Subject: Small two-axis wrist for our first robot users

Hello,

We are a start-up building light robot arms. Before the arm is ready we want our first users to work with the wrist alone on a bench. We need a two-axis differential robot wrist: two motors that together pitch and roll a tool face. Please plan for 50 a year, and choose a route that gets the first units out soon and lets us change details afterwards.

Users will hang grippers and cameras of up to 0.5 kg on it, centred on the roll axis, with the centre of mass up to 40 mm beyond the tool face. It must hold that all day in any attitude. For harder work we need 1.8 N m in pitch or 1.44 N m in roll, one at a time, for five minutes from cold. Pitch should reach 85 degrees each way, and roll should have no end. Either axis alone should reach 450 degrees a second. With the power off, a hand must be able to push it. Creeping into the end of pitch and then pressing there at full motor torque must break nothing.

With the tool straight ahead, keep it within 220 mm long, 95 mm wide and 150 mm high, plugs not counted, and under 1.2 kg. The tool face should be at most 60 mm from the pitch axis. It screws to an upright bench plate or to our arm. We will make adapters to your hole patterns at both ends.

Our bench gives 24 V through a 5.5 x 2.1 mm barrel plug, behind a latching stop. Draw 84 W at most. Control is by CAN on a four-pin M8 plug. The room is dry, at 15 to 25 °C. Users should be able to replace worn drive parts with hand tools, leaving the motors in place.

This is a cheap product, so cost matters a great deal. We know you have printers, a small machine shop and an electronics bench, with the usual outside suppliers for sheet metal, castings, mouldings, circuit boards and catalogue parts.

Regards

**Design reasoning**

**What the tool asks of the motors**

I start with torque. The payload weighs 4.9 N. If I put the tool face 50 mm from the pitch axis, its centre of mass can lie 90 mm out, which makes 0.44 N m. The moving output adds about 0.03 N m. So pitch must hold 0.47 N m for good and 1.8 N m for five minutes. The payload sits on the roll axis, so gravity asks nothing of roll; its case is the 1.44 N m.

In a differential, both motors share each load. A size 5208 gimbal motor, 63 mm across and 24 mm high, gives 0.2 N m at 0.9 A. Two of them on the pitch axis, each straight on its gear, would give 2 x 0.2 x 0.9 = 0.36 N m, with 0.9 for efficiency. I need five times that. A gearbox in each motor would supply it, but it adds play and resists the hand that has to push the wrist when power is off. One open reduction of five to one does it: 2 x 5 x 0.9 x 0.2 = 1.8 N m.

**Motors behind, belts forward**

The motors therefore stay on the base, behind the gears, back to back with their pulleys outward. No cable crosses a joint, so roll can be endless. The pitch axis lies 114 mm ahead of the motor axis. The large bevels reach 41.2 mm from their axis, and the main frame box ends 44 mm from it.

A pair of spur gears would have to bridge that 114 mm. At five to one the wheel is 190 mm across, twice the width I am allowed. A toothed belt bridges it with a small wheel: 12 teeth drive 60, at 3 mm pitch, and the wheel is 57 mm across. The belt is a stock one, 6 mm wide and 342 mm long.

Peak motor torque, 0.4 N m on a 5.73 mm pitch radius, pulls 70 N. I set each strand to 40 N, so the slack one keeps 40 - 35 = 5 N. Sliding the motor would tension the belt, but the motor's angle sensor and board would have to slide with it. It would also leave only 157 degrees of wrap on the small pulley. Two idlers on the belt's back, close to the motor, take up the slack and raise the wrap to 181 degrees, six teeth. They are bought 16 mm aluminium pulleys on ball bearings. Their flanges guide the belt, because the drive pulley has no outer rim: a rim would cover its screws.

**Three bevels and a hub**

Each belt wheel is one piece with a 40-tooth bevel. The two bevels face each other on the pitch axis and mesh with one small bevel in a swinging hub. Turned alike they pitch the hub; turned against each other they roll the tool. The small bevel has 32 teeth, the fewest that give the roll torque: 2 x 5 x 32/40 x 0.9 x 0.2 = 1.44 N m.

The teeth are module 2 with a 12 mm face. At the peak pitch torque of 3.6 N m each mesh carries 1.8 N m / 35.3 mm = 51 N. At mid-face that bends the root with about 51 / (12 x 1.77 x 0.39) = 6 MPa, against the 20 MPa or so that printed PETG bears across its layers.

Each large bevel runs in a 20 x 32 x 7 bearing in the outer frame and in two 20 x 27 x 4 bearings in the hub. The hub hangs only on the two gears, so each outer bearing takes its belt's whole 80 N. The belt runs 11.2 mm inside that bearing, which leaves 80 N x 11.2 mm = 0.9 N m of bending for the two hub bearings. With their centres 4 mm apart, they hold it with about 220 N each; their wear is to be tested. Two 25 x 37 x 7 bearings, 41 mm apart, carry the roll shaft.

For the end of pitch I give the hub two ears with 45 degree flanks. At 100 degrees one lands flat on a wedge of the frame. Peak torque presses there with 3.6 N m / 34 mm = 106 N on about 135 mm2, or 0.8 MPa. The gear teeth are still 5.9 mm from the frame. The drivers turn back at 95 degrees.

**Eleven prints in PETG**

At 50 wrists a year, moulds for eleven different pieces would not pay back, and they would freeze details that the customer wants to change. Milled aluminium would be stiffer, but dearer and heavier. I print all eleven by filament. PLA softens at about the 60 °C that I allow at the motor's base, so the material is PETG.

Printing then shapes the pieces. Overhangs lean at 45 degrees where they can, and counterbores that open to the bed have stepped ceilings, so that the printer can bridge them. Bearing seats and journals have crush ribs, which take up the scatter of the prints. Where two different prints are located on each other, a round seat or key centres them; round pegs are joined by a second peg in a slot.

Two motor holders meet at the middle plane, and an outer shell stands on each. The belt pulls 80 N at 31.8 mm above the motor's seat, a moment of 2.5 N m. The holder is therefore 9.4 mm thick round the driver board, and the two holders are tied together behind the motors as well as in front. I estimate that the pulley leans by 0.14 mm, still to be tested, also at 60 °C, where PETG creeps.

The bench plate takes four M4 screws on 32 x 28 mm and two 4 mm dowels. With 0.9 kg taken at 100 mm from the plate and the payload at 238 mm, the moment is about 2.1 N m. Over 28 mm that is 37 N a screw. Harder work, 1.8 N m of pitch at 90 mm, pushes with 20 N and, with the pitch axis upright, can bring about 110 N on a corner screw.

**Heat, boards and wires**

A 39 mm square driver sits behind each motor. A magnet on a printed shaft runs through the hollow motor to within 1 mm of the board's angle sensor. A thermistor on each motor's base makes the driver take back current from 60 °C. I estimate that a motor sheds 4 W at that temperature, which allows 0.128 N m for good, or 1.15 N m of pitch. The payload needs (0.47 / 1.15)² x 4 = 0.7 W a motor. Each driver has its own power lead from the barrel socket, and CAN runs from one driver to the other. Both sockets sit in the walls of one holder.

There is no brake, so with open phases a payload would drop when power is cut. A relay on each driver therefore shorts its motor's phases. With its legs it takes 10 x 8.4 mm of the board. The driver holds the contacts open only while its supply is above 18 V; below that it first turns its bridge off and then lets them close. A falling payload can't keep them open, since even at 450 rpm a motor makes only about 12 V. Shorted at that speed, it drives about 1 A through them, and they are made for 2 A.

**Putting it together**

Pulley, magnet shaft and magnet form one unit, whose shaft drops through the motor. Each motor goes on its holder with its board and is calibrated before the holders are joined. The hub is filled with its bearings, large bevels, roll shaft and small bevel. Drives and gears then lie in a nest at their distance. On each side come belt, backplate, a picked spacer and the shell with its bearing. The idlers slide in last from the sides, and are pushed in with 11 N while their nuts are tightened.

To change a belt, the user slides out its idlers and lifts one shell with its backplate. The backplate's screws are reached through the shell, and the motors stay in place.

**Against the brief**

- Payload held all day: 1.15 N m against 0.47 by calculation; the cooling behind it is an estimate, to be tested.
- 1.8 N m of pitch or 1.44 of roll for five minutes: the torque is reached with nothing to spare, if belts and gears keep the 0.9 that I assume. I estimate nine minutes; both are to be tested. If the efficiency is lower, or the output's own 0.03 N m works against it, the drivers must give more than 0.9 A, and the minutes shrink.
- Travel: met, 95 degrees each way in use against 85, and endless roll.
- Speed: 540 degrees a second in pitch and 675 in roll at a motor speed of 450 rpm; to be tested under load.
- Pushed by hand unpowered: nothing in the train locks, and the shorted motors add about 0.2 N m in pitch at 1 rad/s; the effort is to be tested.
- Pressing on the stop: met by calculation for the stop and the teeth, with 0.8 and 6 MPa against about 20; the belt, at 75 N in its tight strand, and the printed drive pulley are to be tested. The windings' heat at 1.8 A isn't shown: their peak before the thermistor reads 60 °C has to be worked out.
- Size: met, 198 x 82.5 x 136 mm against 220 x 95 x 150, with the tool face at 50 mm against 60.
- Hole patterns for adapters: met, six M3 on a 36 mm circle with a dowel hole at the tool, and the four M4 with dowels at the base.
- Mass: estimated at 0.9 kg; to be weighed.
- Supply and bus: both sockets are as asked. 2 x 1.75 A x 24 V = 84 W takes the whole allowance, so the drivers' limit must come down by its tolerance; peak torque needs 1.6 A.
- Worn parts replaced with the motors in place: met for belts, idlers, drive pulleys and the small bevel. A new drive pulley brings a new magnet, and the holders would have to come apart to calibrate its driver again at the serial header. The drivers therefore calibrate over CAN as well, with the belt still off, so that the holders stay joined. The large bevels are pressed into the hub's bearings; drawing them with hand tools is to be tested.
- Volume and quick start: no piece needs a mould; printing hours and the driver boards' lead time have to be worked out.
- Dry room at 15 to 25 °C: PETG softens only at about 80 °C, but its creep at the warm motors and the cooling are to be tested at 25 °C.
- Cost: not costed; prints, bought parts, boards and assembly must be priced before release.

Some weaknesses remain. The shorted motors slow a load when power is cut, but don't hold it. The payload then sinks at about 0.47 / (2 x 5² x 0.128² / 4) = 2.3 rad/s, or 0.2 m/s, and a hand can still push it. The customer must say whether it may sink; if not, the wrist needs a brake that a hand can overcome. There is no sensor on the output, so before each power-up the user sets a notch by eye within 45 degrees, and the wrist then creeps on to a stop to find zero. The teeth have 0.3 mm of backlash, about 0.4 degree in pitch. Gears and belts are open, so hands stay away while it is powered. On a bench that can't be relied on, and guards on the wrist can't close the gaps at the pitch stops, where the small bevel itself swings to within 5.9 mm of the frame. Guarding is therefore missed: before release the bench needs a screen round the whole swing of tool and payload, with a door that cuts the 24 V. Its size has to be worked out from the largest tool that users will hang, which the customer must tell us, and the door's distance from the time that the wrist takes to come to rest. The model doesn't have this screen and its door.

design.py (build123d, millimetres) builds the pieces and their assembly, and ends with product, the parts list, where each made piece names the folder of its shop programs. Its other words: bodies: what moves as one, the first standing still; joins: how the copies of a body hold; joints: a tree, each at 0 in the pose drawn; flexible: thin and springy; stops: copies that meet at the end of a range; couples: gears, screws, belts and cables; cables: drawn only; order: each copy with the way it comes from, and how far; show: about six seconds of the product at work; stands: false if it is held, hung or bolted down; mounted: what a wall, door or bench holds; carries: the load of its use; yearly: how many are made in a year; spec: the ratings, loads, sizes and flows of such a product; drives: what moves each axis; tools: tool points with their payload. Part 1 of 2:

FILE: design.py
"""Two-axis differential wrist: two gimbal motors, two timing belts and three printed bevel gears.

The wrist lies on one outer shell with its pitch axis upright. Its two halves are alike: each is laid out from the
middle plane outward along +z, with the motor on the z axis and the pitch axis at y = PITCH_Y.
It is a bench fixture with open gears and belts. The rear face of the two motor holders is screwed to an angle plate on
the bench, or to an arm's adapter. The supply with its stop, and the bus adapter, are the bench's or the arm's."""
import math

from build123d import *


# Screws and fits in the prints
M3, M2 = 3, 2
M3_CLEAR, M3_PILOT, M3_HEAD_BORE = 3.4, 2.5, 6.2  # the screws form their own threads
M3_COARSE = 3.6  # ISO 273 coarse, for the widely spaced screws of the frame
M2_CLEAR, M2_PILOT, M2_HEAD_BORE = 2.4, 1.6, 4.2
M4_PILOT = 3.4
NUT_FLATS, NUT_H, NUT_COLLAR = 5.5, 2.4, (5.2, 4.4, 4)  # ISO 10511 M3; its collar's two diameters and its top
LEAD = 0.5  # lead-in on seats, journals and spigots
PUSH = 0.2  # play of a spigot, taken off the spigot
LAYER = 0.2  # of the prints
RIBS, RIB_D, RIB_PRESS = 8, 1.2, 0.3  # crush ribs in seats and on journals; their interference is twice a print's 0.15
GRIP = 0.04  # interference of plugs and socket inserts
PEG_D, PEG_H, PEG_ROOM = 6.5, 1.4, 0.4  # ring pegs round the frame screws
PEG_SLOT = 1  # one seat locates a print; the peg that clocks it lies in a slot so much longer than wide, which points at that seat
DOWEL_D, DOWEL_H = 4, 6  # clocking pegs, and holes for the dowels of a tool or adapter

# Bearings: bore, outside, width
SHELL_BEARING = (20, 32, 7)  # 6804
HUB_BEARING = (20, 27, 4)  # 6704-2RS
ROLL_BEARING = (25, 37, 7)  # 6805-ZZ
IDLER_BEARING = (3, 8, 4)  # 693-ZZ
MOTOR_BEARING = (12, 18, 4)  # 6701

# Gimbal motor 5208, from its mounting face
MOTOR_D, MOTOR_H = 63, 24
MOTOR_CHAMFER = 5
BASE_D, BASE_H = 57, 2.5
PULLEY_CIRCLE, SPARE_CIRCLE = 19, 30  # two sets of four M3 in the rotor's face
ROTOR_THREAD = 4
CAN_WALL, CAN_TOP, CAN_BOSS_D, CAN_BOSS_H = 2.5, 2, 36, 4.5
BASE_CIRCLE, BASE_BOSS_D, BASE_BOSS_H = 30, 36, 5  # four M3
CORE_D, CORE_H, CORE_Z, CORE_BORE, YOKE_D, SLOTS = 52, 8, 8, 24, 32, 24
COIL_END, TOOTH_W, SHOE = 2.4, 2, 1.4
POLES, AIR_GAP, POLE_H = 22, 0.5, 10
MOTOR_BORE, MOTOR_SHAFT_Z = 8, 0.5  # hollow shaft
MOTOR_BEARING_Z, BALL_D, BALLS = (2, 14.5), 1.6, 12
BALL_CIRCLE = (MOTOR_BEARING[0] + MOTOR_BEARING[1]) / 2
CLIP_Z, CLIP_GROOVE = (1, 1.6), 0.4
PHASE_PITCH, PHASE_Y, PHASE_Z = 2.5, 22, 1.2  # where the three leads leave the winding

# Belt: round-tooth 3M, 342 long and 6 wide
BELT_PITCH, BELT_TEETH, BELT_W = 3, 114, 6
BELT_TENSION = 40  # N a strand: the return strand keeps 5 N under the 70 N pull of peak torque
BELT_BACK, BELT_LAND = 0.8, 0.38  # outside and inside the pitch line
BELT_TOOTH = [(0.35, 1.1), (0.65, 0.88), (0.87, 0.52), (1.0, 0)]  # half a tooth: along the belt, depth

# Drive pulley
PULLEY_TEETH, PULLEY_H = 12, 6.2
GROOVE_R, GROOVE_DEPTH = 1.05, 1.2
FLANGE_D, FLANGE_H = 28.5, 4.7
COUNTERBORE_D, COUNTERBORE_H, FLANGE_HOLE = 6, 2.2, 3.2
CENTRE_HOLE = 2
CENTRE_HOLE_H = 3  # the pilot for the M2 screw lies below
KEY_H, KEY_FLAT = 1.6, 3  # D-shaped socket for the magnet shaft

# Encoder
MAGNET_D, MAGNET_H, SENSOR_GAP = 6, 2.5, 1  # magnetised across its diameter
SENSOR = (4.4, 5, 1.2)  # AS5047D in TSSOP-14
MAGNET_SCREW_Z, GLUE_PLAY = 19, 0.1

# Driver board; its x runs against the holder's, because its sockets face the middle plane
BOARD, BOARD_T, BOARD_R, BOARD_HOLES, BOARD_HOLE_D = 39, 1.6, 2, 31, 3.2
BOARD_Z = 10.6  # the sensor's side
# Side-entry sockets: ways, pitch, width, depth, height, from the mouth to the legs
POWER_SOCKET = (2, 2.5, 7.4, 7, 6.1, 9.2)  # JST XH
PHASE_SOCKET = (3, 2.5, 9.9, 7, 6.1, 9.2)  # JST XH
CAN_SOCKET = (2, 1.5, 6, 5, 3.7, 5.65)  # JST ZH
SERIAL_SOCKET = (4, 1, 6, 4.2, 2.9, 4.6)  # JST SH
THERMISTOR_SOCKET = (2, 1, 4, 4.2, 2.9, 4.6)  # JST SH
PLUG_OUT, LEG_HOLE = 2, 1
RELAY, RELAY_Y = (10, 6, 5.65), -14  # at rest its two contacts short the motor's three phases
XH_MOUTH, SMD_MOUTH = 21, 18.7
MOUTHS = {"power": (-XH_MOUTH, 4.5, 90), "thermistor": (SMD_MOUTH, 4.5, -90), "phases": (-3, XH_MOUTH, 0),
          "CAN in": (SMD_MOUTH, -5, -90), "CAN out": (-SMD_MOUTH, -5, 90), "serial": (7.3, SMD_MOUTH, 0)}  # x, y, turn

# Motor holder
FRAME_W, FRAME_REAR, FRAME_END, FRAME_WALL = MOTOR_D, -34, 70, 3
PLATE_Z, MOTOR_Z = 15, 19  # underside of the plate, and its face
SLAB_Z, SLAB_END, BOARD_ROOM = 9.6, 30, 1  # round the board the plate is thicker, so that the belt can't tilt the motor
SKIRT_Z, SKIRT_Y = 9, (12, 22)  # the skirt leaves a window to the sockets
POST_D, POST_X, POST_Y = 10, 26.5, (38, 65)  # the shell's posts
POST_R, POST_BOSS_Z, BOARD_BOSS_D = 3, 9, 6.6
# Each tie screw meets a pilot of the other holder. Tied behind the motors, the holders take each other's belt moment of 2.5 N m.
TIE_SCREWS = [(POST_X, FRAME_REAR + POST_D / 2), (-12, POST_Y[1])]
MOUNT_X, MOUNT_Z, MOUNT_PILOT_H = 16, 14, 11  # the rear faces together: four pilots for M4 on 32 x 28, two dowel holes between them
PROBE_D, PROBE_H, PROBE_AT = 3, 6, (-25, MOUTHS["thermistor"][1])  # thermistor, with its tip on the motor's base
PANEL_Y, PANEL_Z = 51.5, 7.5
SMALL_BUSH, LARGE_BUSH = 8, 10  # threads of the sockets in holder A; in holder B their holes are vents
LEAD_WINDOW = (13, 10, 36)  # width, length and y of the way for the phase plug
SHAFT_WINDOW_D = 13
POSTS = [(side * POST_X, y) for side in (1, -1) for y in POST_Y]
LOCATING_POST, CLOCKING_POST = (POST_X, POST_Y[1]), (-POST_X, POST_Y[0])  # these two have pegs; the others stand flat
TIE_PILOTS = [(-x, y) for x, y in TIE_SCREWS]
MAGNET_Z = BOARD_Z + SENSOR[2] + SENSOR_GAP - MOTOR_Z  # the magnet's face, from the motor's mounting face

# Panel parts, from the inside of the wall
PANEL_BODY_D, PANEL_BODY_H, PANEL_BUSH_H, TAG_H, TAG_PITCH = 11, 10, 7, 3, 4  # DC socket
BARREL_MOUTH, BARREL_PIN, BARREL_DEPTH = 5.7, 2, 9.5  # for a 5.5 x 2.1 barrel plug
M8_THREAD, M8_CORE, M8_FLANGE, M8_DEPTH = 8, 5.4, 13, 7  # M8 A-coded socket to IEC 61076-2-104
M8_TAIL, M8_FACE = 7, 8
M8_PINS = {1: (1.7, -0.5), 2: (1.075, 1.45), 3: (-1.7, -0.5), 4: (-1.075, 1.45)}  # the standard's trapezium, which keys the plug
SMALL_NUT, LARGE_NUT = (SMALL_BUSH, 10, 2), (LARGE_BUSH, 12, 2.5)  # thread, across flats, height

# Bevel gears, each from the point where the axes cross
PITCH_Y = 114
MODULE, PRESSURE_ANGLE, FACE, BACKLASH = 2, 20, 12, 0.3
LARGE_TEETH, SMALL_TEETH, WHEEL_TEETH = 40, 32, 60
TOE_RIM, HEEL_RIM = 4, 5  # under the pitch cone
TOE_Z = {LARGE_TEETH: 24.1, SMALL_TEETH: 30.4}  # the points of the teeth are faced off here
CONE = MODULE * math.hypot(LARGE_TEETH, SMALL_TEETH) / 2
PULLEY_R, WHEEL_R = (teeth * BELT_PITCH / (2 * math.pi) for teeth in (PULLEY_TEETH, WHEEL_TEETH))
BELT_Z = MOTOR_Z + MOTOR_H + FLANGE_H + PULLEY_H / 2
WHEEL_W = 7
DISH_D, DISH_Z = 52, 39  # the hollow round a large bevel's column; its floor lies short of the backplate's screws
BACK_Z = BELT_Z + WHEEL_W / 2
BACKPLATE_D, BACKPLATE_T, BACKPLATE_CIRCLE, BACKPLATE_PILOT_H = 61, 2.4, 47, 13.5
SPIGOT_D, SPIGOT_H, BACKPLATE_PEG_X = 10, 2, -18  # the peg brings the screw holes into line
HUB_SHOULDER_D, SHELL_SHOULDER_D, ROLL_SHOULDER_D = 22, 23.4, 28.6  # each bears on an inner ring only
SPACER_T = 1  # printed from 0.6 to 1.4 in steps of 0.1, and picked to leave the gears 0 to 0.1 of end float between the shells
JOURNAL_SCREW_Z, JOURNAL_PILOT_Z = 61.1, 31

# Outer shell
SHELL_Z, MID = 58.5, 68  # its inner face; its outer face, which is the height of the middle plane
SHELL_SKIN, SHELL_RIM, SHELL_BOSS_D, SHELL_LIP_D, SHELL_EDGE = 2.5, 2.5, 39, 29, 1
TONGUE_W, TONGUE_Y, TONGUE_R = 50, (15, POST_Y[0] - POST_D / 2), 5  # carries the idlers, clear of the way to the pulley
GUSSET_Y, POST_SCREW_Z = 95, 49
SHELL_WINDOW = (34, 52, 10, 62)  # width, length, corner radius, y
SIDE_WINDOW = (12, 30, 39)  # length, height, z

# Idlers. Each is a smooth pulley on two bearings, 1.4 times the drive pulley across, so that the belt bends gently backward;
# its flanges lead the belt on to the drive pulley, which has no outer rim.
# A screw locks the bearings and a shim to a square nut, steel on steel; that nut slides between two ribs of the shell,
# and a lock nut on a wide washer clamps it from outside. At 0.25 N m (420 N) the print bears 12 MPa, and friction holds 170 N
# against the belt's 20 N. The slots are open at the sides, so the idlers go in after the belt.
IDLER_D, IDLER_FLANGE_D, IDLER_FLANGE_T = 16, 19, 0.6
IDLER_Y, IDLER_SLOT, IDLER_FLOOR, IDLER_WELL = 23, (11.5, 15), 3, 9.5  # the setting spans 2.3 mm of belt
IDLER_RIB = 2  # wide and high
IDLER_SHIM, IDLER_WASHER = (M3, 6, 0.5), (3.2, 9, 0.8)  # DIN 988 and ISO 7093: bore, outside, thickness
SLOT_NUT, SLOT_NUT_H = 8, 3.2

# Gear hub and roll shaft
HUB_Y, HUB_Z, BARREL_D, HUB_BOSS_D = 24, 26, 44, 35
BARREL_BORE, HUB_BORE = 34, 24.5
# Pitch stops: the 45 degree flank of an ear on the hub lands flat on a wedge of the holders, 8 degrees before the teeth would
# meet the frame. Peak torque presses there with 106 N on 135 mm2.
PITCH_STOP, PITCH_LIMIT = 100, 95  # degrees each way: the stops, and the drivers' limit
EAR_FLANK, EAR_X, EAR_FRONT_X, EAR_H = 17, 39, 34, 16  # the flank's distance from the pitch axis, tip, front corner, height
WEDGE_TIP = 34  # from the pitch axis, clear of the hub's rear corners
SEAT_ROOM = 0.3  # the rear roll bearing sets the mesh; the front one has this room for the prints' scatter
COLLAR_H = 3
TOOL_Y, TOOL_D, TOOL_CIRCLE, TOOL_PILOT_H = 50, 50, 36, 8  # tool face: six pilots for M3, a centre bore and a dowel hole
ZERO_MARK = 1.2  # notch in its rim at the dowel hole
SHAFT_BORE, SHAFT_CIRCLE = 6, 15
SHAFT_KEY_D, SHAFT_KEY_FLAT, SHAFT_KEY_H = 22, 9, 7
FRONT_PILOT_H, REAR_PILOT_H = 12, 8
TOOL_SCREW_Y, END_PLATE_T, END_PLATE_PEG_X = 46.6, 2, 8

UP = (Align.CENTER, Align.CENTER, Align.MIN)
DOWN = (Align.CENTER, Align.CENTER, Align.MAX)


def polar(r, degrees):
    return r * math.cos(math.radians(degrees)), r * math.sin(math.radians(degrees))


def half_section(*points):
    """A face in the XZ plane through (radius, z), to be revolved."""
    with BuildSketch(Plane.XZ) as section:
        Polygon(*points, align=None)
    return section.sketch


def bore_section(d, z0, z1, lead=LEAD):
    """Half section of a bore that is entered at z0, with its lead-in."""
    way = math.copysign(lead, z1 - z0)
    return half_section((0, z0), (d / 2 + lead, z0), (d / 2, z0 + way), (d / 2, z1), (0, z1))


def spigot_section(d, z0, z1, lead=LEAD):
    """Half section of a spigot or journal whose free end is z1, with its lead-in."""
    way = math.copysign(lead, z1 - z0)
    return half_section((0, z0), (d / 2, z0), (d / 2, z1 - way), (d / 2 - lead, z1), (0, z1))


def turned(section):
    with BuildPart() as solid:
        revolve(section, Axis.Z)
    return solid.part


def peg_slot(d, z0, z1, lead=LEAD):
    """The room for a clocking peg that enters at z0, with its lead-in: close across, free along x."""
    way = math.copysign(lead, z1 - z0)
    with BuildPart() as slot:
        for z, width in ((z0, d + 2 * lead), (z0 + way, d), (z1, d)):
            with BuildSketch(Plane.XY.offset(z)):
                SlotCenterToCenter(PEG_SLOT, width)
        loft(ruled=True)
    return slot.part


def teardrop_roof(d, z):
    """The 45 degree roof of a hole that is printed lying, cut off just over its circle."""
    x, top = polar(d / 2, 45)[0], d / 2 + 0.3
    with BuildSketch(Plane.XY.offset(z)) as roof:
        Polygon((0, 0), (x, x), (2 * x - top, top), (top - 2 * x, top), (-x, x), align=None)
    return roof.sketch


def crush_rib(z0, z1):
    """From a shoulder at z0 to a lead-in just short of z1."""
    return turned(spigot_section(RIB_D, z0, z1 - math.copysign(LEAD, z1 - z0), 0.4))


def ribbed_seat(d, z0, z1, lying=False):
    """The room for an outer ring that enters at z0: a push fit, narrowed by crush ribs. Printed lying, it has a roof in place of its top rib."""
    ribs, step = RIBS - lying, 360 / RIBS
    with BuildPart() as seat:
        revolve(bore_section(d + PUSH, z0, z1), Axis.Z)
        if lying:
            extrude(teardrop_roof(d, z0), z1 - z0)
        with PolarLocations((d - RIB_PRESS + RIB_D) / 2, ribs, 90 + step if lying else step / 2, ribs * step):
            add(crush_rib(z1, z0), mode=Mode.SUBTRACT)
    return seat.part


def ribbed_journal(d, z0, z1):
    """A journal whose free end is z1: a push fit, widened by crush ribs."""
    with BuildPart() as journal:
        revolve(spigot_section(d - PUSH, z0, z1), Axis.Z)
        with PolarLocations((d + RIB_PRESS - RIB_D) / 2, RIBS):
            add(crush_rib(z0, z1))
    return journal.part


def bridge_steps(bore, hole, slot=0):
    """Relief in the ceiling of a counterbore that opens to the bed (along +z here): a channel one layer deep and
    a square two deep, so that the printer lays straight bridges round the hole and needs no support."""
    with BuildPart() as steps:
        with BuildSketch(Plane.YX):
            SlotOverall(bore + slot, bore, rotation=90) if slot else Circle(bore / 2)
            Rectangle(hole + 0.1, 2 * (bore + slot), mode=Mode.INTERSECT)
        extrude(amount=LAYER)
        Box(hole + 0.1 + slot, hole + 0.1, 2 * LAYER, align=DOWN)
    return steps.part


# ---------------------------------------------------------------- belt

def belt_runs(idler_x):
    """Half the pitch line, from behind the motor to beyond the wheel: (centre, signed radius, headings in and out, straight that follows)."""
    wheels = [((0, 0), PULLEY_R), ((idler_x, IDLER_Y), -(IDLER_D / 2 + BELT_BACK)), ((0, PITCH_Y), WHEEL_R)]
    headings, straights = [0], []
    for (a, ra), (b, rb) in zip(wheels, wheels[1:]):
        apart = math.dist(a, b)
        headings.append(math.atan2(b[1] - a[1], b[0] - a[0]) - math.asin((rb - ra) / apart))
        straights.append(math.sqrt(apart ** 2 - (rb - ra) ** 2))
    return [(c, r, h0, h1, s) for (c, r), h0, h1, s in zip(wheels, headings, [*headings[1:], math.pi], [*straights, 0])]


def taut_idler_x():
    """The place in its slot at which an idler takes up the belt's slack."""
    near, far = IDLER_SLOT
    for _ in range(40):
        x = (near + far) / 2
        length = 2 * sum(r * (h1 - h0) + s for _, r, h0, h1, s in belt_runs(x))
        near, far = (x, far) if length > BELT_TEETH * BELT_PITCH else (near, x)
    return x


IDLER_X = taut_idler_x()


def on_wheel(centre, r, heading, out):
    return centre[0] + (r + out) * math.sin(heading), centre[1] - (r + out) * math.cos(heading)


def belt_point(along, out):
    """The point so far along the pitch line, and so far outside it."""
    for centre, r, h0, h1, straight in belt_runs(IDLER_X):
        if along <= r * (h1 - h0) + 1e-6:
            return on_wheel(centre, r, h0 + along / r, out)
        along -= r * (h1 - h0)
        if along <= straight:
            x, y = on_wheel(centre, r, h1, out)
            return x + along * math.cos(h1), y + along * math.sin(h1)
        along -= straight


def make_belt():
    tooth = [(-u, depth) for u, depth in BELT_TOOTH[::-1]] + BELT_TOOTH
    half = [belt_point(k * BELT_PITCH + u, -BELT_LAND - depth) for k in range(BELT_TEETH // 2 + 1) for u, depth in tooth
            if 0 < k * BELT_PITCH + u < BELT_TEETH * BELT_PITCH / 2]
    with BuildPart() as belt:
        with BuildSketch():
            with BuildLine():
                last = None
                for centre, r, h0, h1, _ in belt_runs(IDLER_X):
                    arc = [on_wheel(centre, r, h, BELT_BACK) for h in (h0, (h0 + h1) / 2, h1)]
                    if last:
                        Line(last, arc[0])
                    ThreePointArc(*arc)
                    last = arc[-1]
                mirror(about=Plane.YZ)
            make_face()
            Polygon(*half, *[(-x, y) for x, y in half[::-1]], align=None, mode=Mode.SUBTRACT)
        extrude(amount=BELT_W / 2, both=True)
    return belt.part


def toothed_outline(teeth, z):
    """A pulley for the 3M belt, with a groove on each axis."""
    tip = teeth * BELT_PITCH / (2 * math.pi) - BELT_LAND
    with BuildSketch(Plane.XY.offset(z)) as outline:
        Circle(tip)
        with PolarLocations(tip - GROOVE_DEPTH + GROOVE_R, teeth):
            Circle(GROOVE_R, mode=Mode.SUBTRACT)
    return outline.sketch


# ---------------------------------------------------------------- bevel teeth

def cone_angle(teeth):
    return math.asin(MODULE * teeth / 2 / CONE)


def cone_point(teeth, along, up):
    """(radius, z) of the point so far along the pitch cone from its apex, and so far toward the tips."""
    angle = cone_angle(teeth)
    return along * math.sin(angle) + up * math.cos(angle), along * math.cos(angle) - up * math.sin(angle)


def tooth_rim(teeth):
    """The toothed ring in section: under the toe, the faced point at the toe, the tip at the heel, under the heel."""
    toe, heel_tip, z = cone_point(teeth, CONE - FACE, -TOE_RIM), cone_point(teeth, CONE, MODULE), TOE_Z[teeth]
    facing = [(toe[0] + (toe[1] - z) / math.tan(cone_angle(teeth)), z), (z * heel_tip[0] / heel_tip[1], z)]
    return [toe, facing, heel_tip, cone_point(teeth, CONE, -HEEL_RIM)]


def tooth_gap(teeth):
    """One gap on the +x side: the involutes of the back cone's spur gear, drawn in toward the apex."""
    angle, pressure = cone_angle(teeth), math.radians(PRESSURE_ANGLE)
    pitch_r = CONE * math.tan(angle)
    involute = lambda r: math.tan(a := math.acos(min(1, pitch_r * math.cos(pressure) / r))) - a
    flank = []
    for height in (-1.25, -0.8, -0.4, 0, 0.4, 0.8, 1.25):
        r = pitch_r + height * MODULE
        half = (math.pi * MODULE + BACKLASH) / (4 * pitch_r) + involute(r) - involute(pitch_r)
        flank.append((r * math.cos(half) - pitch_r, r * math.sin(half)))
    with BuildPart() as gap:
        for along in (CONE - FACE - 1, CONE + 1):
            r, z = cone_point(teeth, along, 0)
            left = [(u * along / CONE, v * along / CONE) for u, v in flank]
            right = [(u, -v) for u, v in left]
            with BuildSketch(Plane((r, 0, z), x_dir=(math.cos(angle), 0, -math.sin(angle)), z_dir=(r, 0, z))):
                with BuildLine():
                    Spline(*left)
                    Line(left[-1], right[-1])
                    Spline(*right[::-1])
                    Line(right[0], left[0])
                make_face()
        loft(ruled=True)
    return gap.part


# ---------------------------------------------------------------- printed pieces

def make_drive_pulley():
    top = FLANGE_H + PULLEY_H
    with BuildPart() as pulley:
        Cylinder(FLANGE_D / 2, FLANGE_H, align=UP)
        extrude(toothed_outline(PULLEY_TEETH, FLANGE_H), PULLEY_H)
        with Locations((0, 0, FLANGE_H)), PolarLocations(PULLEY_CIRCLE / 2, 4):
            CounterBoreHole(FLANGE_HOLE / 2, COUNTERBORE_D / 2, COUNTERBORE_H)
        with Locations((0, 0, top)):
            CounterBoreHole(M2_PILOT / 2, CENTRE_HOLE / 2, CENTRE_HOLE_H)
        with BuildSketch():  # socket for the magnet shaft, which centres the pulley in the motor's bore
            Circle(MOTOR_BORE / 2)
            split(bisect_by=Plane.YZ.offset(KEY_FLAT), keep=Keep.BOTTOM)
        extrude(amount=KEY_H, mode=Mode.SUBTRACT)
        chamfer(pulley.faces().sort_by(Axis.Z)[0].inner_wires().sort_by(SortBy.LENGTH)[-1].edges(), 0.3)
        with Locations(Location((0, 0, KEY_H), (0, 180, 90))):
            add(bridge_steps(MOTOR_BORE, M2_PILOT), mode=Mode.SUBTRACT)
    return pulley.part


def make_magnet_shaft():
    top = MOTOR_H + KEY_H
    with BuildPart() as shaft:  # no wider than the motor's bore: pulley, shaft and magnet go in and come out as one
        revolve(spigot_section(MOTOR_BORE - PUSH, MAGNET_Z, top, 0.3), Axis.Z)
        with BuildSketch(Plane.XZ):  # the flat that keys it to the pulley
            flat = KEY_FLAT - PUSH / 2
            Polygon((flat, top), (flat, MOTOR_H - LEAD), (flat + 2, MOTOR_H - LEAD - 2), (flat + 2, top), align=None)
        extrude(amount=MOTOR_BORE, both=True, mode=Mode.SUBTRACT)
        revolve(bore_section(MAGNET_D + GLUE_PLAY, MAGNET_Z, MAGNET_Z + MAGNET_H, 0.15), Axis.Z, mode=Mode.SUBTRACT)
        with Locations(Plane.YX.offset(-MAGNET_Z)):
            CounterBoreHole(M2_CLEAR / 2, M2_HEAD_BORE / 2, MAGNET_SCREW_Z - MAGNET_Z)
    return shaft.part


def holder_outline(inset, z):
    with BuildSketch(Plane.XY.offset(z)) as outline:
        with Locations((0, (FRAME_REAR + FRAME_END) / 2)):
            RectangleRounded(FRAME_W - 2 * inset, FRAME_END - FRAME_REAR - 2 * inset, POST_D / 2 - inset)
    return outline.sketch


def stop_wedge():
    """In plan: its flanks lie where those of the hub's ears come to at the two ends of pitch."""
    lean = math.radians(90 + 45 - PITCH_STOP)
    half_width = lambda r: (r - EAR_FLANK / math.sin(lean)) * math.tan(lean)
    side = [(half_width(r), PITCH_Y - r) for r in (PITCH_Y - FRAME_END + FRAME_WALL / 2, WEDGE_TIP)]
    with BuildSketch() as wedge:
        Polygon(*side, *[(-x, y) for x, y in side[::-1]], align=None)
    return wedge.sketch


def make_motor_holder():
    boss, diagonal = POST_D - 1, math.degrees(math.atan2(POST_Y[1] - POST_Y[0], 2 * POST_X))
    with BuildPart() as holder:
        extrude(holder_outline(0, 0), MOTOR_Z)
        extrude(stop_wedge(), MOTOR_Z)
        chamfer(holder.faces().sort_by(Axis.Z)[-1].edges(), LEAD)
        extrude(holder_outline(FRAME_WALL, 0), PLATE_Z, mode=Mode.SUBTRACT)
        with BuildSketch(Plane.YZ):  # window to the board's sockets
            Polygon((-FRAME_W, 0), (SKIRT_Y[1], 0), (SKIRT_Y[0], SKIRT_Z), (-FRAME_W, SKIRT_Z), align=None)
        extrude(amount=FRAME_W, both=True, mode=Mode.SUBTRACT)
        with BuildSketch(Plane.XY.offset(SLAB_Z)):
            add(holder_outline(1, 0))
            split(bisect_by=Plane.ZX.offset(SLAB_END), keep=Keep.BOTTOM)
            RectangleRounded(BOARD + 2 * BOARD_ROOM, BOARD + 2 * BOARD_ROOM, BOARD_R + BOARD_ROOM, mode=Mode.SUBTRACT)
        extrude(amount=PLATE_Z - SLAB_Z)
        with BuildSketch():  # posts at the rear corners
            with Locations(TIE_SCREWS[0], TIE_PILOTS[0]):
                RectangleRounded(POST_D, POST_D, POST_R)
            add(holder_outline(0, 0), mode=Mode.INTERSECT)
        extrude(amount=PLATE_Z)
        for z, places in ((0, [TIE_SCREWS[1], TIE_PILOTS[1]]), (POST_BOSS_Z, POSTS)):
            with BuildSketch(Plane.XY.offset(z)):  # bosses, each drawn out to the walls that it stands at
                for x, y in places:
                    at_side, at_end = abs(x) == POST_X, y == POST_Y[1]
                    with Locations((x + math.copysign(boss / 2, x) * at_side, y + boss / 2 * at_end)):
                        RectangleRounded(boss * (1 + at_side), boss * (1 + at_end), boss / 2 - 0.5)
                add(holder_outline(1, 0), mode=Mode.INTERSECT)
            extrude(amount=PLATE_Z - z)
        with Locations((0, 0, BOARD_Z)), GridLocations(BOARD_HOLES, BOARD_HOLES, 2, 2):
            Cylinder(BOARD_BOSS_D / 2, PLATE_Z - BOARD_Z, align=UP)
            Cylinder(M3_PILOT / 2, MOTOR_Z - BOARD_Z, align=UP, mode=Mode.SUBTRACT)
        with Locations(*TIE_SCREWS):
            add(turned(spigot_section(PEG_D - PUSH, 0, -PEG_H, 0.3)))
        with Locations(*TIE_PILOTS):
            add(turned(bore_section(PEG_D, 0, PEG_H + PEG_ROOM, 0.3)), mode=Mode.SUBTRACT)
            Cylinder(M3_PILOT / 2, PLATE_Z, align=UP, mode=Mode.SUBTRACT)
        with Locations((0, 0, MOTOR_Z)):
            Hole(SHAFT_WINDOW_D / 2)
            with Locations(PROBE_AT):
                Hole((PROBE_D + GLUE_PLAY) / 2)
            with PolarLocations(BASE_CIRCLE / 2, 4, 45):
                Hole(M3_CLEAR / 2)
            with Locations(*TIE_SCREWS):
                CounterBoreHole(M3_COARSE / 2, M3_HEAD_BORE / 2, MOTOR_Z - PLATE_Z)
                with Locations((0, 0, PLATE_Z - MOTOR_Z)):
                    add(bridge_steps(M3_HEAD_BORE, M3_COARSE), mode=Mode.SUBTRACT)
            with Locations(*POSTS):
                Hole(M3_PILOT / 2, MOTOR_Z - POST_BOSS_Z)
            with Locations(LOCATING_POST):
                add(turned(bore_section(PEG_D, 0, -PEG_H - PEG_ROOM, 0.3)), mode=Mode.SUBTRACT)
                with Locations((0, 0, -PEG_H - PEG_ROOM)):
                    add(bridge_steps(PEG_D, M3_PILOT), mode=Mode.SUBTRACT)
            with Locations(Location(CLOCKING_POST, diagonal)):
                add(peg_slot(PEG_D, 0, -PEG_H - PEG_ROOM, 0.3), mode=Mode.SUBTRACT)
                with Locations((0, 0, -PEG_H - PEG_ROOM)):
                    add(bridge_steps(PEG_D, M3_PILOT, PEG_SLOT), mode=Mode.SUBTRACT)
        with BuildSketch(Plane.XY.offset(PLATE_Z)):
            with Locations((-MOUTHS["phases"][0] / 2, LEAD_WINDOW[2])):
                RectangleRounded(*LEAD_WINDOW[:2], 2)
        extrude(amount=MOTOR_Z - PLATE_Z, mode=Mode.SUBTRACT)
        for side, bush in ((1, SMALL_BUSH), (-1, LARGE_BUSH)):
            with Locations(Location((side * (FRAME_W - FRAME_WALL) / 2, PANEL_Y, PANEL_Z), (0, 90, 0))):
                Cylinder((bush + PUSH) / 2, 2 * FRAME_WALL, mode=Mode.SUBTRACT)
        for x, d, depth in ((-MOUNT_X, M4_PILOT, MOUNT_PILOT_H), (0, DOWEL_D, DOWEL_H), (MOUNT_X, M4_PILOT, MOUNT_PILOT_H)):
            with Locations(Location((x, FRAME_REAR, MOUNT_Z), (-90, 0, 0))):
                add(turned(bore_section(d, 0, depth)), mode=Mode.SUBTRACT)
    return holder.part


def shell_outline(z):
    with BuildSketch(Plane.XY.offset(z)) as outline:
        for width, y in zip((TONGUE_W, FRAME_W), TONGUE_Y):
            with Locations((0, y)):
                Rectangle(width, PITCH_Y - y, align=(Align.CENTER, Align.MIN))
        fillet(outline.vertices().filter_by_position(Axis.Y, TONGUE_Y[1] - 1, TONGUE_Y[1] + 1), POST_R)
        fillet(outline.vertices().group_by(Axis.Y)[0], TONGUE_R)
        with Locations((0, PITCH_Y)):
            Circle(FRAME_W / 2)
    return outline.sketch


def make_outer_shell():
    _, seat_d, seat_w = SHELL_BEARING
    wall_x, slot_x, slot = FRAME_W / 2 - FRAME_WALL, sum(IDLER_SLOT) / 2, IDLER_SLOT[1] - IDLER_SLOT[0]
    with BuildPart() as shell:
        extrude(shell_outline(SHELL_Z), MID - SHELL_Z)
        chamfer(shell.faces().sort_by(Axis.Z)[-1].edges(), SHELL_EDGE)
        with BuildSketch(Plane.XY.offset(SHELL_Z)):  # hollow inside the rim, where the backplate's screws run round
            with Locations((0, PITCH_Y)):
                Circle(FRAME_W / 2 - SHELL_RIM)
            with Locations((0, TONGUE_Y[1])):
                RectangleRounded(2 * POST_X - POST_D, PITCH_Y - TONGUE_Y[1], SHELL_WINDOW[2], align=(Align.CENTER, Align.MIN))
            with Locations((0, PITCH_Y)):
                Circle(SHELL_BOSS_D / 2, mode=Mode.SUBTRACT)
        extrude(amount=MID - SHELL_SKIN - SHELL_Z, mode=Mode.SUBTRACT)
        with BuildSketch(Plane.XY.offset(SHELL_Z)):
            with Locations((0, SHELL_WINDOW[3])):
                RectangleRounded(*SHELL_WINDOW[:3])
        extrude(amount=MID - SHELL_Z, mode=Mode.SUBTRACT)
        with BuildSketch(Plane.YZ.offset(wall_x), Plane.YZ.offset(-FRAME_W / 2)):  # side walls with their gussets and windows
            Polygon((POST_Y[0], MOTOR_Z), (POST_Y[1] + POST_D / 2, MOTOR_Z), (GUSSET_Y, SHELL_Z), (POST_Y[0], SHELL_Z), align=None)
            w, h, z = SIDE_WINDOW
            with Locations((PANEL_Y, z)):
                Polygon((0, -h / 2), (w / 2, (w - h) / 2), (w / 2, (h - w) / 2), (0, h / 2), (-w / 2, (h - w) / 2), (-w / 2, (w - h) / 2), align=None, mode=Mode.SUBTRACT)
        extrude(amount=FRAME_WALL)
        with BuildSketch(Plane.XY.offset(MOTOR_Z)):
            with Locations(*POSTS):
                RectangleRounded(POST_D, POST_D, POST_R)
        extrude(amount=SHELL_Z - MOTOR_Z)
        with Locations(LOCATING_POST, CLOCKING_POST):
            add(turned(spigot_section(PEG_D - PUSH, MOTOR_Z, MOTOR_Z - PEG_H, 0.3)))
        with BuildSketch(Plane.XY.offset(SHELL_Z)):  # ribs that keep the square nuts from turning
            with Locations((0, IDLER_Y)), GridLocations(0, SLOT_NUT + PUSH + IDLER_RIB, 1, 2):
                SlotOverall(TONGUE_W - TONGUE_R, IDLER_RIB)
        extrude(amount=-IDLER_RIB)
        with BuildSketch(Plane.XY.offset(SHELL_Z)):  # slots that set the belt's tension, with a lead-in at each side
            with Locations((0, IDLER_Y)), GridLocations(TONGUE_W, 0, 2, 1):
                SlotCenterToCenter(TONGUE_W - 2 * IDLER_SLOT[0], FLANGE_HOLE)
                RegularPolygon(FLANGE_HOLE / 2 + 2 * LEAD, 4)
        extrude(amount=MID - SHELL_Z, mode=Mode.SUBTRACT)
        with BuildSketch(Plane.XY.offset(MID)):  # wells for the washers and lock nuts
            with Locations((0, IDLER_Y)), GridLocations(2 * slot_x, 0, 2, 1):
                SlotCenterToCenter(slot, IDLER_WELL)
        extrude(amount=SHELL_Z + IDLER_FLOOR - MID, mode=Mode.SUBTRACT)
        with GridLocations(2 * slot_x, 0, 2, 1), Locations((0, IDLER_Y, SHELL_Z + IDLER_FLOOR)):
            add(bridge_steps(IDLER_WELL, FLANGE_HOLE, slot), mode=Mode.SUBTRACT)
        with Locations((0, PITCH_Y)):
            add(ribbed_seat(seat_d, SHELL_Z, SHELL_Z + seat_w), mode=Mode.SUBTRACT)
        with Locations((0, 0, MID)):
            with Locations((0, PITCH_Y)):
                Hole(SHELL_LIP_D / 2)
                with PolarLocations(BACKPLATE_CIRCLE / 2, 3):  # to the backplate's screws: it comes off with the shell and frees the belt
                    Hole(M3_HEAD_BORE / 2)
            with Locations(*POSTS):
                CounterBoreHole(M3_COARSE / 2, M3_HEAD_BORE / 2, MID - POST_SCREW_Z)
                with Locations((0, 0, POST_SCREW_Z - MID)):
                    add(bridge_steps(M3_HEAD_BORE, M3_COARSE), mode=Mode.SUBTRACT)
    return shell.part


def make_large_bevel():
    toe, facing, heel_tip, heel = tooth_rim(LARGE_TEETH)
    root, flare_z = WHEEL_R - BELT_LAND - GROOVE_DEPTH - 0.2, BACK_Z - WHEEL_W + 0.5
    column = HUB_SHOULDER_D / 2
    with BuildPart() as gear:  # the flare from the belt wheel to the teeth keeps the belt on, and prints without support
        revolve(half_section((0, HUB_Z), (column, HUB_Z), (column, toe[1]), toe, *facing, heel_tip, heel, (heel[0], flare_z - heel[0] + root), (root, flare_z), (0, flare_z)), Axis.Z)
        extrude(toothed_outline(WHEEL_TEETH, flare_z - 2), BACK_Z - flare_z + 2)
        with BuildSketch(Plane.XY.offset(DISH_Z)):
            Circle(DISH_D / 2)
            Circle(column, mode=Mode.SUBTRACT)
        extrude(amount=HUB_Z - DISH_Z, mode=Mode.SUBTRACT)
        with PolarLocations(0, LARGE_TEETH):
            add(tooth_gap(LARGE_TEETH), mode=Mode.SUBTRACT)
        add(ribbed_journal(HUB_BEARING[0], HUB_Z, HUB_Z - 2 * HUB_BEARING[2]))
        revolve(bore_section(SPIGOT_D, BACK_Z, BACK_Z - SPIGOT_H - PEG_ROOM), Axis.Z, mode=Mode.SUBTRACT)
        revolve(spigot_section(M3_CLEAR, BACK_Z, JOURNAL_PILOT_Z, (M3_CLEAR - M3_PILOT) / 2), Axis.Z, mode=Mode.SUBTRACT)
        with Locations((0, 0, BACK_Z)):
            Hole(M3_PILOT / 2)
            with Locations((0, 0, -SPIGOT_H - PEG_ROOM)):
                add(bridge_steps(SPIGOT_D, M3_CLEAR), mode=Mode.SUBTRACT)
            with PolarLocations(BACKPLATE_CIRCLE / 2, 3):
                Hole(M3_PILOT / 2, BACKPLATE_PILOT_H)
        with Locations((BACKPLATE_PEG_X, 0)):
            add(peg_slot(DOWEL_D, BACK_Z, BACK_Z - SPIGOT_H - PEG_ROOM), mode=Mode.SUBTRACT)
    return gear.part


def make_large_bevel_backplate():
    bore, _, width = SHELL_BEARING
    rim, top, shoulder = BACKPLATE_D / 2, BACK_Z + BACKPLATE_T, SHELL_Z - SPACER_T
    with BuildPart() as plate:
        revolve(half_section((0, BACK_Z), (rim - 1.5, BACK_Z), (rim, BACK_Z + LEAD), (rim, top), (SHELL_SHOULDER_D / 2, top), (SHELL_SHOULDER_D / 2, shoulder), (0, shoulder)), Axis.Z)
        add(ribbed_journal(bore, shoulder, SHELL_Z + width))
        revolve(spigot_section(SPIGOT_D - PUSH, BACK_Z, BACK_Z - SPIGOT_H), Axis.Z)
        with Locations((BACKPLATE_PEG_X, 0)):
            add(turned(spigot_section(DOWEL_D - PUSH, BACK_Z, BACK_Z - SPIGOT_H)))
        with Locations((0, 0, SHELL_Z + width)):
            CounterBoreHole(M3_CLEAR / 2, M3_HEAD_BORE / 2, SHELL_Z + width - JOURNAL_SCREW_Z)
            with Locations((0, 0, JOURNAL_SCREW_Z - SHELL_Z - width)):
                add(bridge_steps(M3_HEAD_BORE, M3_CLEAR), mode=Mode.SUBTRACT)
            with PolarLocations(BACKPLATE_CIRCLE / 2, 3):
                Hole(M3_CLEAR / 2)
    return plate.part


def make_gear_hub():
    corner, height = (ROLL_BEARING[1] + LEAD) / 2, 2.4
    with BuildPart() as relief:  # leaves the rear seat's shoulder as eight straight bridges, which print without support
        with BuildSketch():
            RegularPolygon(corner, RIBS, rotation=180 / RIBS)
        extrude(amount=height)
        revolve(spigot_section(2 * corner + PUSH, 0, height, height - 2 * LAYER), Axis.Z, mode=Mode.INTERSECT)
    with BuildPart() as hub:
        with BuildSketch(Plane.XZ):
            Circle(BARREL_D / 2)
        extrude(amount=HUB_Y, both=True)
        with BuildSketch():  # bosses on the pitch axis, pointed so that they print standing
            Circle(HUB_BOSS_D / 2)
            x, y = polar(HUB_BOSS_D / 2, 45)
            Polygon((x, -y), (x, y), (1.5, x + y - 1.5), (-1.5, x + y - 1.5), (-x, y), (-x, -y), (-1.5, 1.5 - x - y), (1.5, 1.5 - x - y), align=None)
        extrude(amount=HUB_Z, both=True)
        with BuildSketch():  # ears that stop pitch
            root, flank_x = BARREL_BORE / 2 + 1, EAR_FLANK * math.sqrt(2)
            Polygon((root, root - flank_x), (EAR_X, EAR_X - flank_x), (EAR_FRONT_X, HUB_Y), (root, HUB_Y), align=None)
            mirror(about=Plane.YZ)
        extrude(amount=EAR_H / 2, both=True)
        Hole(HUB_BORE / 2)
        extrude(teardrop_roof(HUB_BORE - PUSH, 0), HUB_Z, both=True, mode=Mode.SUBTRACT)
        with Locations(Plane.XZ):
            Hole(BARREL_BORE / 2)
        for side in (1, -1):
            add(ribbed_seat(HUB_BEARING[1], side * HUB_Z, side * (HUB_Z - 2 * HUB_BEARING[2]), lying=True), mode=Mode.SUBTRACT)
        for end, room in ((Plane.XZ, 0), (Plane.ZX, SEAT_ROOM)):
            with Locations(end):
                add(ribbed_seat(ROLL_BEARING[1], HUB_Y, HUB_Y - ROLL_BEARING[2] - room), mode=Mode.SUBTRACT)
        with Locations(Plane.ZX.offset(ROLL_BEARING[2] - HUB_Y)):
            add(relief.part, mode=Mode.SUBTRACT)
    return hub.part


def shaft_key(play, z):
    with BuildSketch(Plane.XY.offset(z)) as key:
        Circle((SHAFT_KEY_D - play) / 2)
        split(bisect_by=Plane.YZ.offset(SHAFT_KEY_FLAT - play / 2), keep=Keep.BOTTOM)
    return key.sketch


def make_small_bevel():
    toe, facing, heel_tip, heel = tooth_rim(SMALL_TEETH)
    tool, boss = TOOL_D / 2, ROLL_SHOULDER_D / 2
    with BuildPart() as gear:
        revolve(half_section((0, HUB_Y), (boss, HUB_Y), (boss, toe[1]), toe, *facing, heel_tip, heel,
                             (tool, heel[1] + heel[0] - tool), (tool, TOOL_Y - LEAD), (tool - LEAD, TOOL_Y), (0, TOOL_Y)), Axis.Z)
        with PolarLocations(0, SMALL_TEETH, 180 / SMALL_TEETH):
            add(tooth_gap(SMALL_TEETH), mode=Mode.SUBTRACT)
        extrude(shaft_key(0, HUB_Y), SHAFT_KEY_H + PUSH, mode=Mode.SUBTRACT)  # deeper than the key, so that the boss clamps the bearing
        chamfer(gear.faces().sort_by(Axis.Z)[0].inner_wires()[0].edges(), LEAD)
        revolve(bore_section(SHAFT_BORE, TOOL_Y, HUB_Y), Axis.Z, mode=Mode.SUBTRACT)
        with Locations((0, -TOOL_CIRCLE / 2)):
            add(turned(bore_section(DOWEL_D, TOOL_Y, TOOL_Y - DOWEL_H)), mode=Mode.SUBTRACT)
        with Locations(Location((0, -tool, TOOL_Y), (0, 0, 45))):
            Box(ZERO_MARK, ZERO_MARK, DOWEL_H / 2, align=DOWN, mode=Mode.SUBTRACT)
        with Locations((0, 0, TOOL_Y)):
            with PolarLocations(SHAFT_CIRCLE / 2, 4, 45):
                CounterBoreHole(M3_CLEAR / 2, M3_HEAD_BORE / 2, TOOL_Y - TOOL_SCREW_Y)
                with Locations((0, 0, TOOL_SCREW_Y - TOOL_Y)):
                    add(bridge_steps(M3_HEAD_BORE, M3_CLEAR), mode=Mode.SUBTRACT)
            with PolarLocations(TOOL_CIRCLE / 2, 6):
                Hole(M3_PILOT / 2, TOOL_PILOT_H)
    return gear.part


def make_bevel_shaft():
    bore, _, width = ROLL_BEARING
    r, collar, shoulder = (bore - PUSH) / 2, ROLL_SHOULDER_D / 2, HUB_Y - width
    with BuildPart() as shaft:  # each bearing goes on from its own end, over crush ribs of its own; the front one stops on the collar
        revolve(half_section((0, -shoulder), (r, -shoulder), (r, shoulder - COLLAR_H - collar + r), (collar, shoulder - COLLAR_H), (collar, shoulder), (0, shoulder)), Axis.Z)
        add(ribbed_journal(bore, -shoulder, -HUB_Y))
        add(ribbed_journal(bore, shoulder, HUB_Y - LEAD))  # it stops short of the gear's boss, so that the boss bears on the bearing
        extrude(shaft_key(PUSH, HUB_Y - LEAD), SHAFT_KEY_H + LEAD)
        chamfer(shaft.faces().sort_by(Axis.Z)[-1].edges(), LEAD)
        Hole(SHAFT_BORE / 2)
        revolve(bore_section(SHAFT_BORE, -HUB_Y, 0), Axis.Z, mode=Mode.SUBTRACT)
        with Locations((END_PLATE_PEG_X, 0)):
            add(peg_slot(DOWEL_D, -HUB_Y, SPIGOT_H + PEG_ROOM - HUB_Y), mode=Mode.SUBTRACT)
        with PolarLocations(SHAFT_CIRCLE / 2, 4, 45):
            with Locations((0, 0, HUB_Y + SHAFT_KEY_H)):
                Cylinder(M3_PILOT / 2, FRONT_PILOT_H, align=DOWN, mode=Mode.SUBTRACT)
            with Locations((0, 0, -HUB_Y)):
                Cylinder(M3_PILOT / 2, REAR_PILOT_H, align=UP, mode=Mode.SUBTRACT)
    return shaft.part


def make_small_bevel_backplate():
    with BuildPart() as plate:
        revolve(spigot_section(ROLL_SHOULDER_D, 0, -END_PLATE_T), Axis.Z)
        revolve(spigot_section(SHAFT_BORE - PUSH, 0, SPIGOT_H), Axis.Z)
        with Locations((END_PLATE_PEG_X, 0)):
            add(turned(spigot_section(DOWEL_D - PUSH, 0, SPIGOT_H)))
        Hole(M3_CLEAR / 2)
        with PolarLocations(SHAFT_CIRCLE / 2, 4, 45):
            Hole(M3_CLEAR / 2)
    return plate.part


def make_spacer():
    with BuildPart() as spacer:
        Cylinder(SHELL_SHOULDER_D / 2, SPACER_T, align=UP)
        Hole((SHELL_BEARING[0] + RIB_PRESS + PUSH) / 2)
    return spacer.part


# ---------------------------------------------------------------- driver board and what plugs into it

def mouth(name):
    """Place of a socket on the board: the middle of its mouth, which opens along its +y."""
    x, y, turn = MOUTHS[name]
    return Location((x, y, BOARD_T), (0, 0, turn))


def make_driver_board():
    with BuildPart() as board:
        with BuildSketch():
            RectangleRounded(BOARD, BOARD, BOARD_R)
        extrude(amount=BOARD_T)
        with GridLocations(BOARD_HOLES, BOARD_HOLES, 2, 2):
            Hole(BOARD_HOLE_D / 2)
        for name, (ways, pitch, *_, legs) in (("power", POWER_SOCKET), ("phases", PHASE_SOCKET)):
            with Locations(mouth(name)), Locations((0, -legs)), GridLocations(pitch, 0, ways, 1):
                Hole(LEG_HOLE / 2)
    return board.part


def make_angle_sensor():
    w, length, h = SENSOR
    with BuildPart() as chip:
        with Locations((0, 0, -0.1)):
            Box(w, length, h - 0.1, align=DOWN)
        with GridLocations(w + 0.9, 0.65, 2, 7):
            Box(1.1, 0.25, 0.3, align=DOWN)
    return chip.part


def make_relay():
    w, depth, h = RELAY
    with BuildPart() as relay:
        with Locations((0, 0, 0.2)):
            Box(w, depth, h - 0.2, align=UP)
        with GridLocations(2.2, depth + 0.8, 4, 2):
            Box(0.4, 1.6, 0.3, align=UP)
    return relay.part


def make_socket(ways, pitch, w, depth, h, legs):
    wall, through = h / 8, pitch > 2
    with BuildPart() as socket:
        Box(w, depth, h, align=(Align.CENTER, Align.MAX, Align.MIN))
        with Locations((0, 0, h / 2)):
            Box(w - 2 * wall, depth - 2 * wall, h - 2 * wall, align=(Align.CENTER, Align.MAX, Align.CENTER), mode=Mode.SUBTRACT)
        with Locations((0, 0, h)):  # keyway
            Box(pitch, depth / 2, wall, align=(Align.CENTER, Align.MAX, Align.MAX), mode=Mode.SUBTRACT)
        with Locations((0, -legs)), GridLocations(pitch, 0, ways, 1):
            pin = pitch / 4
            with Locations((0, -pin / 2, h / 2 if through else pin / 2)):
                Box(pin, legs - depth + pin, pin, align=(Align.CENTER, Align.MIN, Align.CENTER))
            if through:
                with Locations((0, 0, h / 2)):
                    Box(pin, pin, h / 2 + 3, align=DOWN)
    return socket.part


def make_plug(ways, pitch, w, depth, h, legs):
    wall = h / 8
    with BuildPart() as plug:
        with Locations((0, 0, h / 2)):
            Box(w - 2 * wall + GRIP, depth - 2 * wall, h - 2 * wall + GRIP, align=(Align.CENTER, Align.MAX, Align.CENTER))
            Box(w, PLUG_OUT, h - 2 * wall, align=(Align.CENTER, Align.MIN, Align.CENTER))
        with Locations((0, 0, h)):  # key
            Box(pitch - PUSH, depth / 2 - PUSH, wall, align=(Align.CENTER, Align.MAX, Align.MAX))
    return plug.part


def make_panel_nut(thread, flats, height):
    with BuildPart() as nut:
        with BuildSketch(Plane.XY.offset(FRAME_WALL)):
            RegularPolygon(flats / 2, 6, major_radius=False)
            Circle(thread / 2, mode=Mode.SUBTRACT)
        extrude(amount=height)
    return nut.part


def make_thermistor():
    with BuildPart() as probe:
        revolve(spigot_section(PROBE_D, -PROBE_H, 0, 0.3), Axis.Z)
    return probe.part


def make_dc_socket():
    with BuildPart() as mouth_room:  # for a barrel plug, round the centre pin
        Cylinder(BARREL_MOUTH / 2, BARREL_DEPTH, align=DOWN)
        Hole(BARREL_PIN / 2)
    with BuildPart() as socket:
        Cylinder(PANEL_BODY_D / 2, PANEL_BODY_H, align=DOWN)
        revolve(spigot_section(SMALL_BUSH, 0, PANEL_BUSH_H, 0.4), Axis.Z)
        with Locations((0, 0, -PANEL_BODY_H)), GridLocations(TAG_PITCH, 0, 2, 1):
            Box(0.5, 2, TAG_H, align=DOWN)
        with Locations((0, 0, PANEL_BUSH_H)):
            add(mouth_room.part, mode=Mode.SUBTRACT)
    return socket.part


def make_bus_socket():
    with BuildPart() as shell:
        revolve(spigot_section(LARGE_BUSH, -M8_TAIL, M8_FACE, 0.4), Axis.Z)
        Cylinder(M8_FLANGE / 2, 2, align=DOWN)
        Hole(M8_THREAD / 2)
    return shell.part


def make_bus_socket_insert():
    with BuildPart() as insert:
        with Locations((0, 0, -M8_TAIL)):
            Cylinder((M8_THREAD + GRIP) / 2, M8_TAIL + M8_FACE - M8_DEPTH, align=UP)
            Cylinder(M8_CORE / 2, M8_TAIL + M8_FACE - 0.5, align=UP)
            with Locations(*M8_PINS.values()):
                Cylinder(0.7, TAG_H, align=DOWN)
        with Locations((0, 0, M8_FACE)), Locations(*M8_PINS.values()):
            Cylinder(0.5, M8_DEPTH, align=DOWN, mode=Mode.SUBTRACT)
    return insert.part


# ---------------------------------------------------------------- gimbal motor, bought whole

def make_motor_base():
    _, seat, width = MOTOR_BEARING
    low, high = MOTOR_BEARING_Z
    with BuildPart() as base:
        revolve(half_section((seat / 2, 0), (BASE_D / 2, 0), (BASE_D / 2, BASE_H), (BASE_BOSS_D / 2, BASE_H), (BASE_BOSS_D / 2, BASE_BOSS_H),
                             (CORE_BORE / 2, BASE_BOSS_H), (CORE_BORE / 2, high + width), (seat / 2, high + width), (seat / 2, high),
                             (seat / 2 - 0.8, high), (seat / 2 - 0.8, low + width), (seat / 2, low + width)), Axis.Z)
        with PolarLocations(BASE_CIRCLE / 2, 4, 45):
            Cylinder(M3 / 2, BASE_BOSS_H, align=UP, mode=Mode.SUBTRACT)
        with Locations((0, PHASE_Y - 2)):  # notch for the leads
            Box(3 * PHASE_PITCH + 1, BASE_D, BASE_H, align=(Align.CENTER, Align.MIN, Align.MIN), mode=Mode.SUBTRACT)
    return base.part


def make_motor_core():
    with BuildPart() as core:
        with BuildSketch(Plane.XY.offset(CORE_Z)):
            Circle(CORE_D / 2)
            Circle(CORE_D / 2 - SHOE, mode=Mode.SUBTRACT)
            with PolarLocations(CORE_D / 2, SLOTS, 180 / SLOTS):
                Rectangle(3 * SHOE, SHOE, mode=Mode.SUBTRACT)
            with PolarLocations(0, SLOTS):
                Rectangle(CORE_D / 2 - SHOE / 2, TOOTH_W, align=(Align.MIN, Align.CENTER))
            Circle(YOKE_D / 2)
            Circle(CORE_BORE / 2, mode=Mode.SUBTRACT)
        extrude(amount=CORE_H)
    return core.part

def make_motor_winding():
    near, far, slope = YOKE_D / 2 + 0.2, CORE_D / 2 - SHOE - 0.4, math.tan(math.pi / SLOTS) * 0.93
    with BuildPart() as coil:
        with BuildSketch(Plane.XY.offset(CORE_Z - COIL_END)):
            Polygon((near, -near * slope), (far, -far * slope), (far, far * slope), (near, near * slope), align=None)
        extrude(amount=CORE_H + 2 * COIL_END)
        with Locations((0, 0, CORE_Z)):
            Box(CORE_D, TOOTH_W, CORE_H, align=UP, mode=Mode.SUBTRACT)
    with BuildPart() as winding:
        with PolarLocations(0, SLOTS):
            add(coil.part)
        with Locations((0, 0, CORE_Z - COIL_END + 0.3)):  # the links from coil to coil, and the three ends
            Cylinder(PHASE_Y + 1, 1, align=DOWN)
            Cylinder(PHASE_Y - 1, 1, align=DOWN, mode=Mode.SUBTRACT)
            with Locations((0, PHASE_Y, -0.5)), GridLocations(PHASE_PITCH, 0, 3, 1):
                Cylinder(0.6, CORE_Z - COIL_END - PHASE_Z + 0.4, align=DOWN)
    return winding.part


def make_motor_rotor():
    r, inner, boss_z = MOTOR_D / 2, MOTOR_D / 2 - CAN_WALL, MOTOR_H - CAN_BOSS_H
    shaft, collar, bearing_top = MOTOR_BEARING[0] / 2, MOTOR_BEARING[0] / 2 + 0.9, MOTOR_BEARING_Z[1] + MOTOR_BEARING[2]
    with BuildPart() as rotor:
        revolve(half_section((MOTOR_BORE / 2, MOTOR_H), (r - MOTOR_CHAMFER, MOTOR_H), (r, MOTOR_H - MOTOR_CHAMFER), (r, BASE_H), (inner, BASE_H),
                             (inner, MOTOR_H - MOTOR_CHAMFER - 1), (inner - MOTOR_CHAMFER - 1 + CAN_TOP, MOTOR_H - CAN_TOP), (CAN_BOSS_D / 2, MOTOR_H - CAN_TOP),
                             (CAN_BOSS_D / 2, boss_z), (collar, boss_z), (collar, bearing_top), (shaft, bearing_top),
                             (shaft, MOTOR_SHAFT_Z), (MOTOR_BORE / 2, MOTOR_SHAFT_Z)), Axis.Z)
        with Locations((0, 0, MOTOR_H)):
            for circle in (PULLEY_CIRCLE, SPARE_CIRCLE):
                with PolarLocations(circle / 2, 4):
                    Hole(M3 / 2, ROTOR_THREAD + 0.2)
        revolve(half_section((shaft - CLIP_GROOVE, CLIP_Z[0]), (shaft, CLIP_Z[0]), (shaft, CLIP_Z[1]), (shaft - CLIP_GROOVE, CLIP_Z[1])), Axis.Z, mode=Mode.SUBTRACT)
    return rotor.part


def make_motor_magnets():
    with BuildPart() as magnets:
        with BuildSketch(Plane.XY.offset(CORE_Z + (CORE_H - POLE_H) / 2)):
            Circle(MOTOR_D / 2 - CAN_WALL)
            Circle(CORE_D / 2 + AIR_GAP, mode=Mode.SUBTRACT)
            with PolarLocations(CORE_D / 2 + AIR_GAP, POLES):
                Rectangle(8, 1.5, mode=Mode.SUBTRACT)
        extrude(amount=POLE_H)
    return magnets.part


def make_motor_race(bore, outside):
    width = MOTOR_BEARING[2]
    with BuildPart() as race:
        with BuildSketch(Plane.XZ):
            Polygon((bore / 2, 0), (outside / 2, 0), (outside / 2, width), (bore / 2, width), align=None)
            with Locations((BALL_CIRCLE / 2, width / 2)):
                Circle(BALL_D / 2 + 0.03, mode=Mode.SUBTRACT)
        revolve(axis=Axis.Z)
    return race.part


def make_motor_cage():
    with BuildPart() as cage:
        with Locations((0, 0, MOTOR_BEARING[2] / 2)):
            Cylinder(BALL_CIRCLE / 2 + 0.3, BALL_D / 2)
            Hole(BALL_CIRCLE / 2 - 0.3)
            with PolarLocations(BALL_CIRCLE / 2, BALLS):
                Sphere(BALL_D / 2)
    return cage.part


def make_motor_clip():
    shaft, (low, high), washer = MOTOR_BEARING[0] / 2, CLIP_Z, BALL_CIRCLE / 2 - 0.6
    with BuildPart() as clip:  # with its brass washer
        revolve(half_section((shaft - CLIP_GROOVE, low), (BALL_CIRCLE / 2, low), (BALL_CIRCLE / 2, high), (washer, high), (washer, MOTOR_BEARING_Z[0]),
                             (shaft, MOTOR_BEARING_Z[0]), (shaft, high), (shaft - CLIP_GROOVE, high)), Axis.Z)
    return clip.part


# ---------------------------------------------------------------- standard parts

def make_inner_ring(bore, outside, width):
    with BuildPart() as ring:
        Cylinder((bore + 0.316 * (outside - bore)) / 2, width, align=UP)
        Hole(bore / 2)
    return ring.part


def make_outer_ring(bore, outside, width):
    near, lip, r = (bore + 0.316 * (outside - bore)) / 2 + 0.03, (bore + 0.72 * (outside - bore)) / 2, outside / 2
    with BuildPart() as ring:  # with balls and shields, which lie below the faces
        revolve(half_section((near, 0.3), (lip, 0.3), (lip, 0), (r, 0), (r, width), (lip, width), (lip, width - 0.3), (near, width - 0.3)), Axis.Z)
    return ring.part


def make_idler_pulley():
    _, seat, half = IDLER_BEARING
    side = [(seat / 2, half), (IDLER_FLANGE_D / 2, half), (IDLER_FLANGE_D / 2, half - IDLER_FLANGE_T / 2), (IDLER_D / 2, half - IDLER_FLANGE_T)]
    with BuildPart() as pulley:  # the flanges open outward, to lead the belt in
        revolve(half_section(*side, *[(r, -z) for r, z in side[::-1]]), Axis.Z)
    return pulley.part


def make_screw(d, length, head_h=None):
    head_d, key = {M3: (5.5, 2.5), M2: (3.8, 1.5)}[d]
    head_h, key = (head_h, key - 0.5) if head_h else (d, key)
    with BuildPart() as screw:
        revolve(spigot_section(d, 0, -length, 0.12 * d), Axis.Z)
        revolve(spigot_section(head_d, 0, head_h, 0.09 * d), Axis.Z)
        with BuildSketch(Plane.XY.offset(head_h)):
            RegularPolygon(key / 2, 6, major_radius=False)
        extrude(amount=-0.55 * head_h, mode=Mode.SUBTRACT)
    return screw.part


def make_nut():
    with BuildPart() as nut:
        with BuildSketch():
            RegularPolygon(NUT_FLATS / 2, 6, major_radius=False)
        extrude(amount=NUT_H)
        revolve(half_section((M3 / 2, 0), (NUT_FLATS / 2, 0), (NUT_FLATS / 2 + 0.6, 0.35), (NUT_FLATS / 2 + 0.6, NUT_H - 0.35), (NUT_FLATS / 2, NUT_H), (M3 / 2, NUT_H)), Axis.Z, mode=Mode.INTERSECT)
        wide, narrow, top = NUT_COLLAR
        revolve(half_section((M3 / 2, NUT_H), (wide / 2, NUT_H), (narrow / 2, top), (M3 / 2, top)), Axis.Z)
    return nut.part


def make_slot_nut():
    with BuildPart() as nut:
        Box(SLOT_NUT, SLOT_NUT, SLOT_NUT_H, align=UP)
        chamfer(nut.edges().filter_by(Axis.Z), LEAD)
        Hole(M3 / 2)
    return nut.part


def make_washer(bore, outside, thickness):
    with BuildPart() as washer:
        Cylinder(outside / 2, thickness, align=UP)
        Hole(bore / 2)
    return washer.part
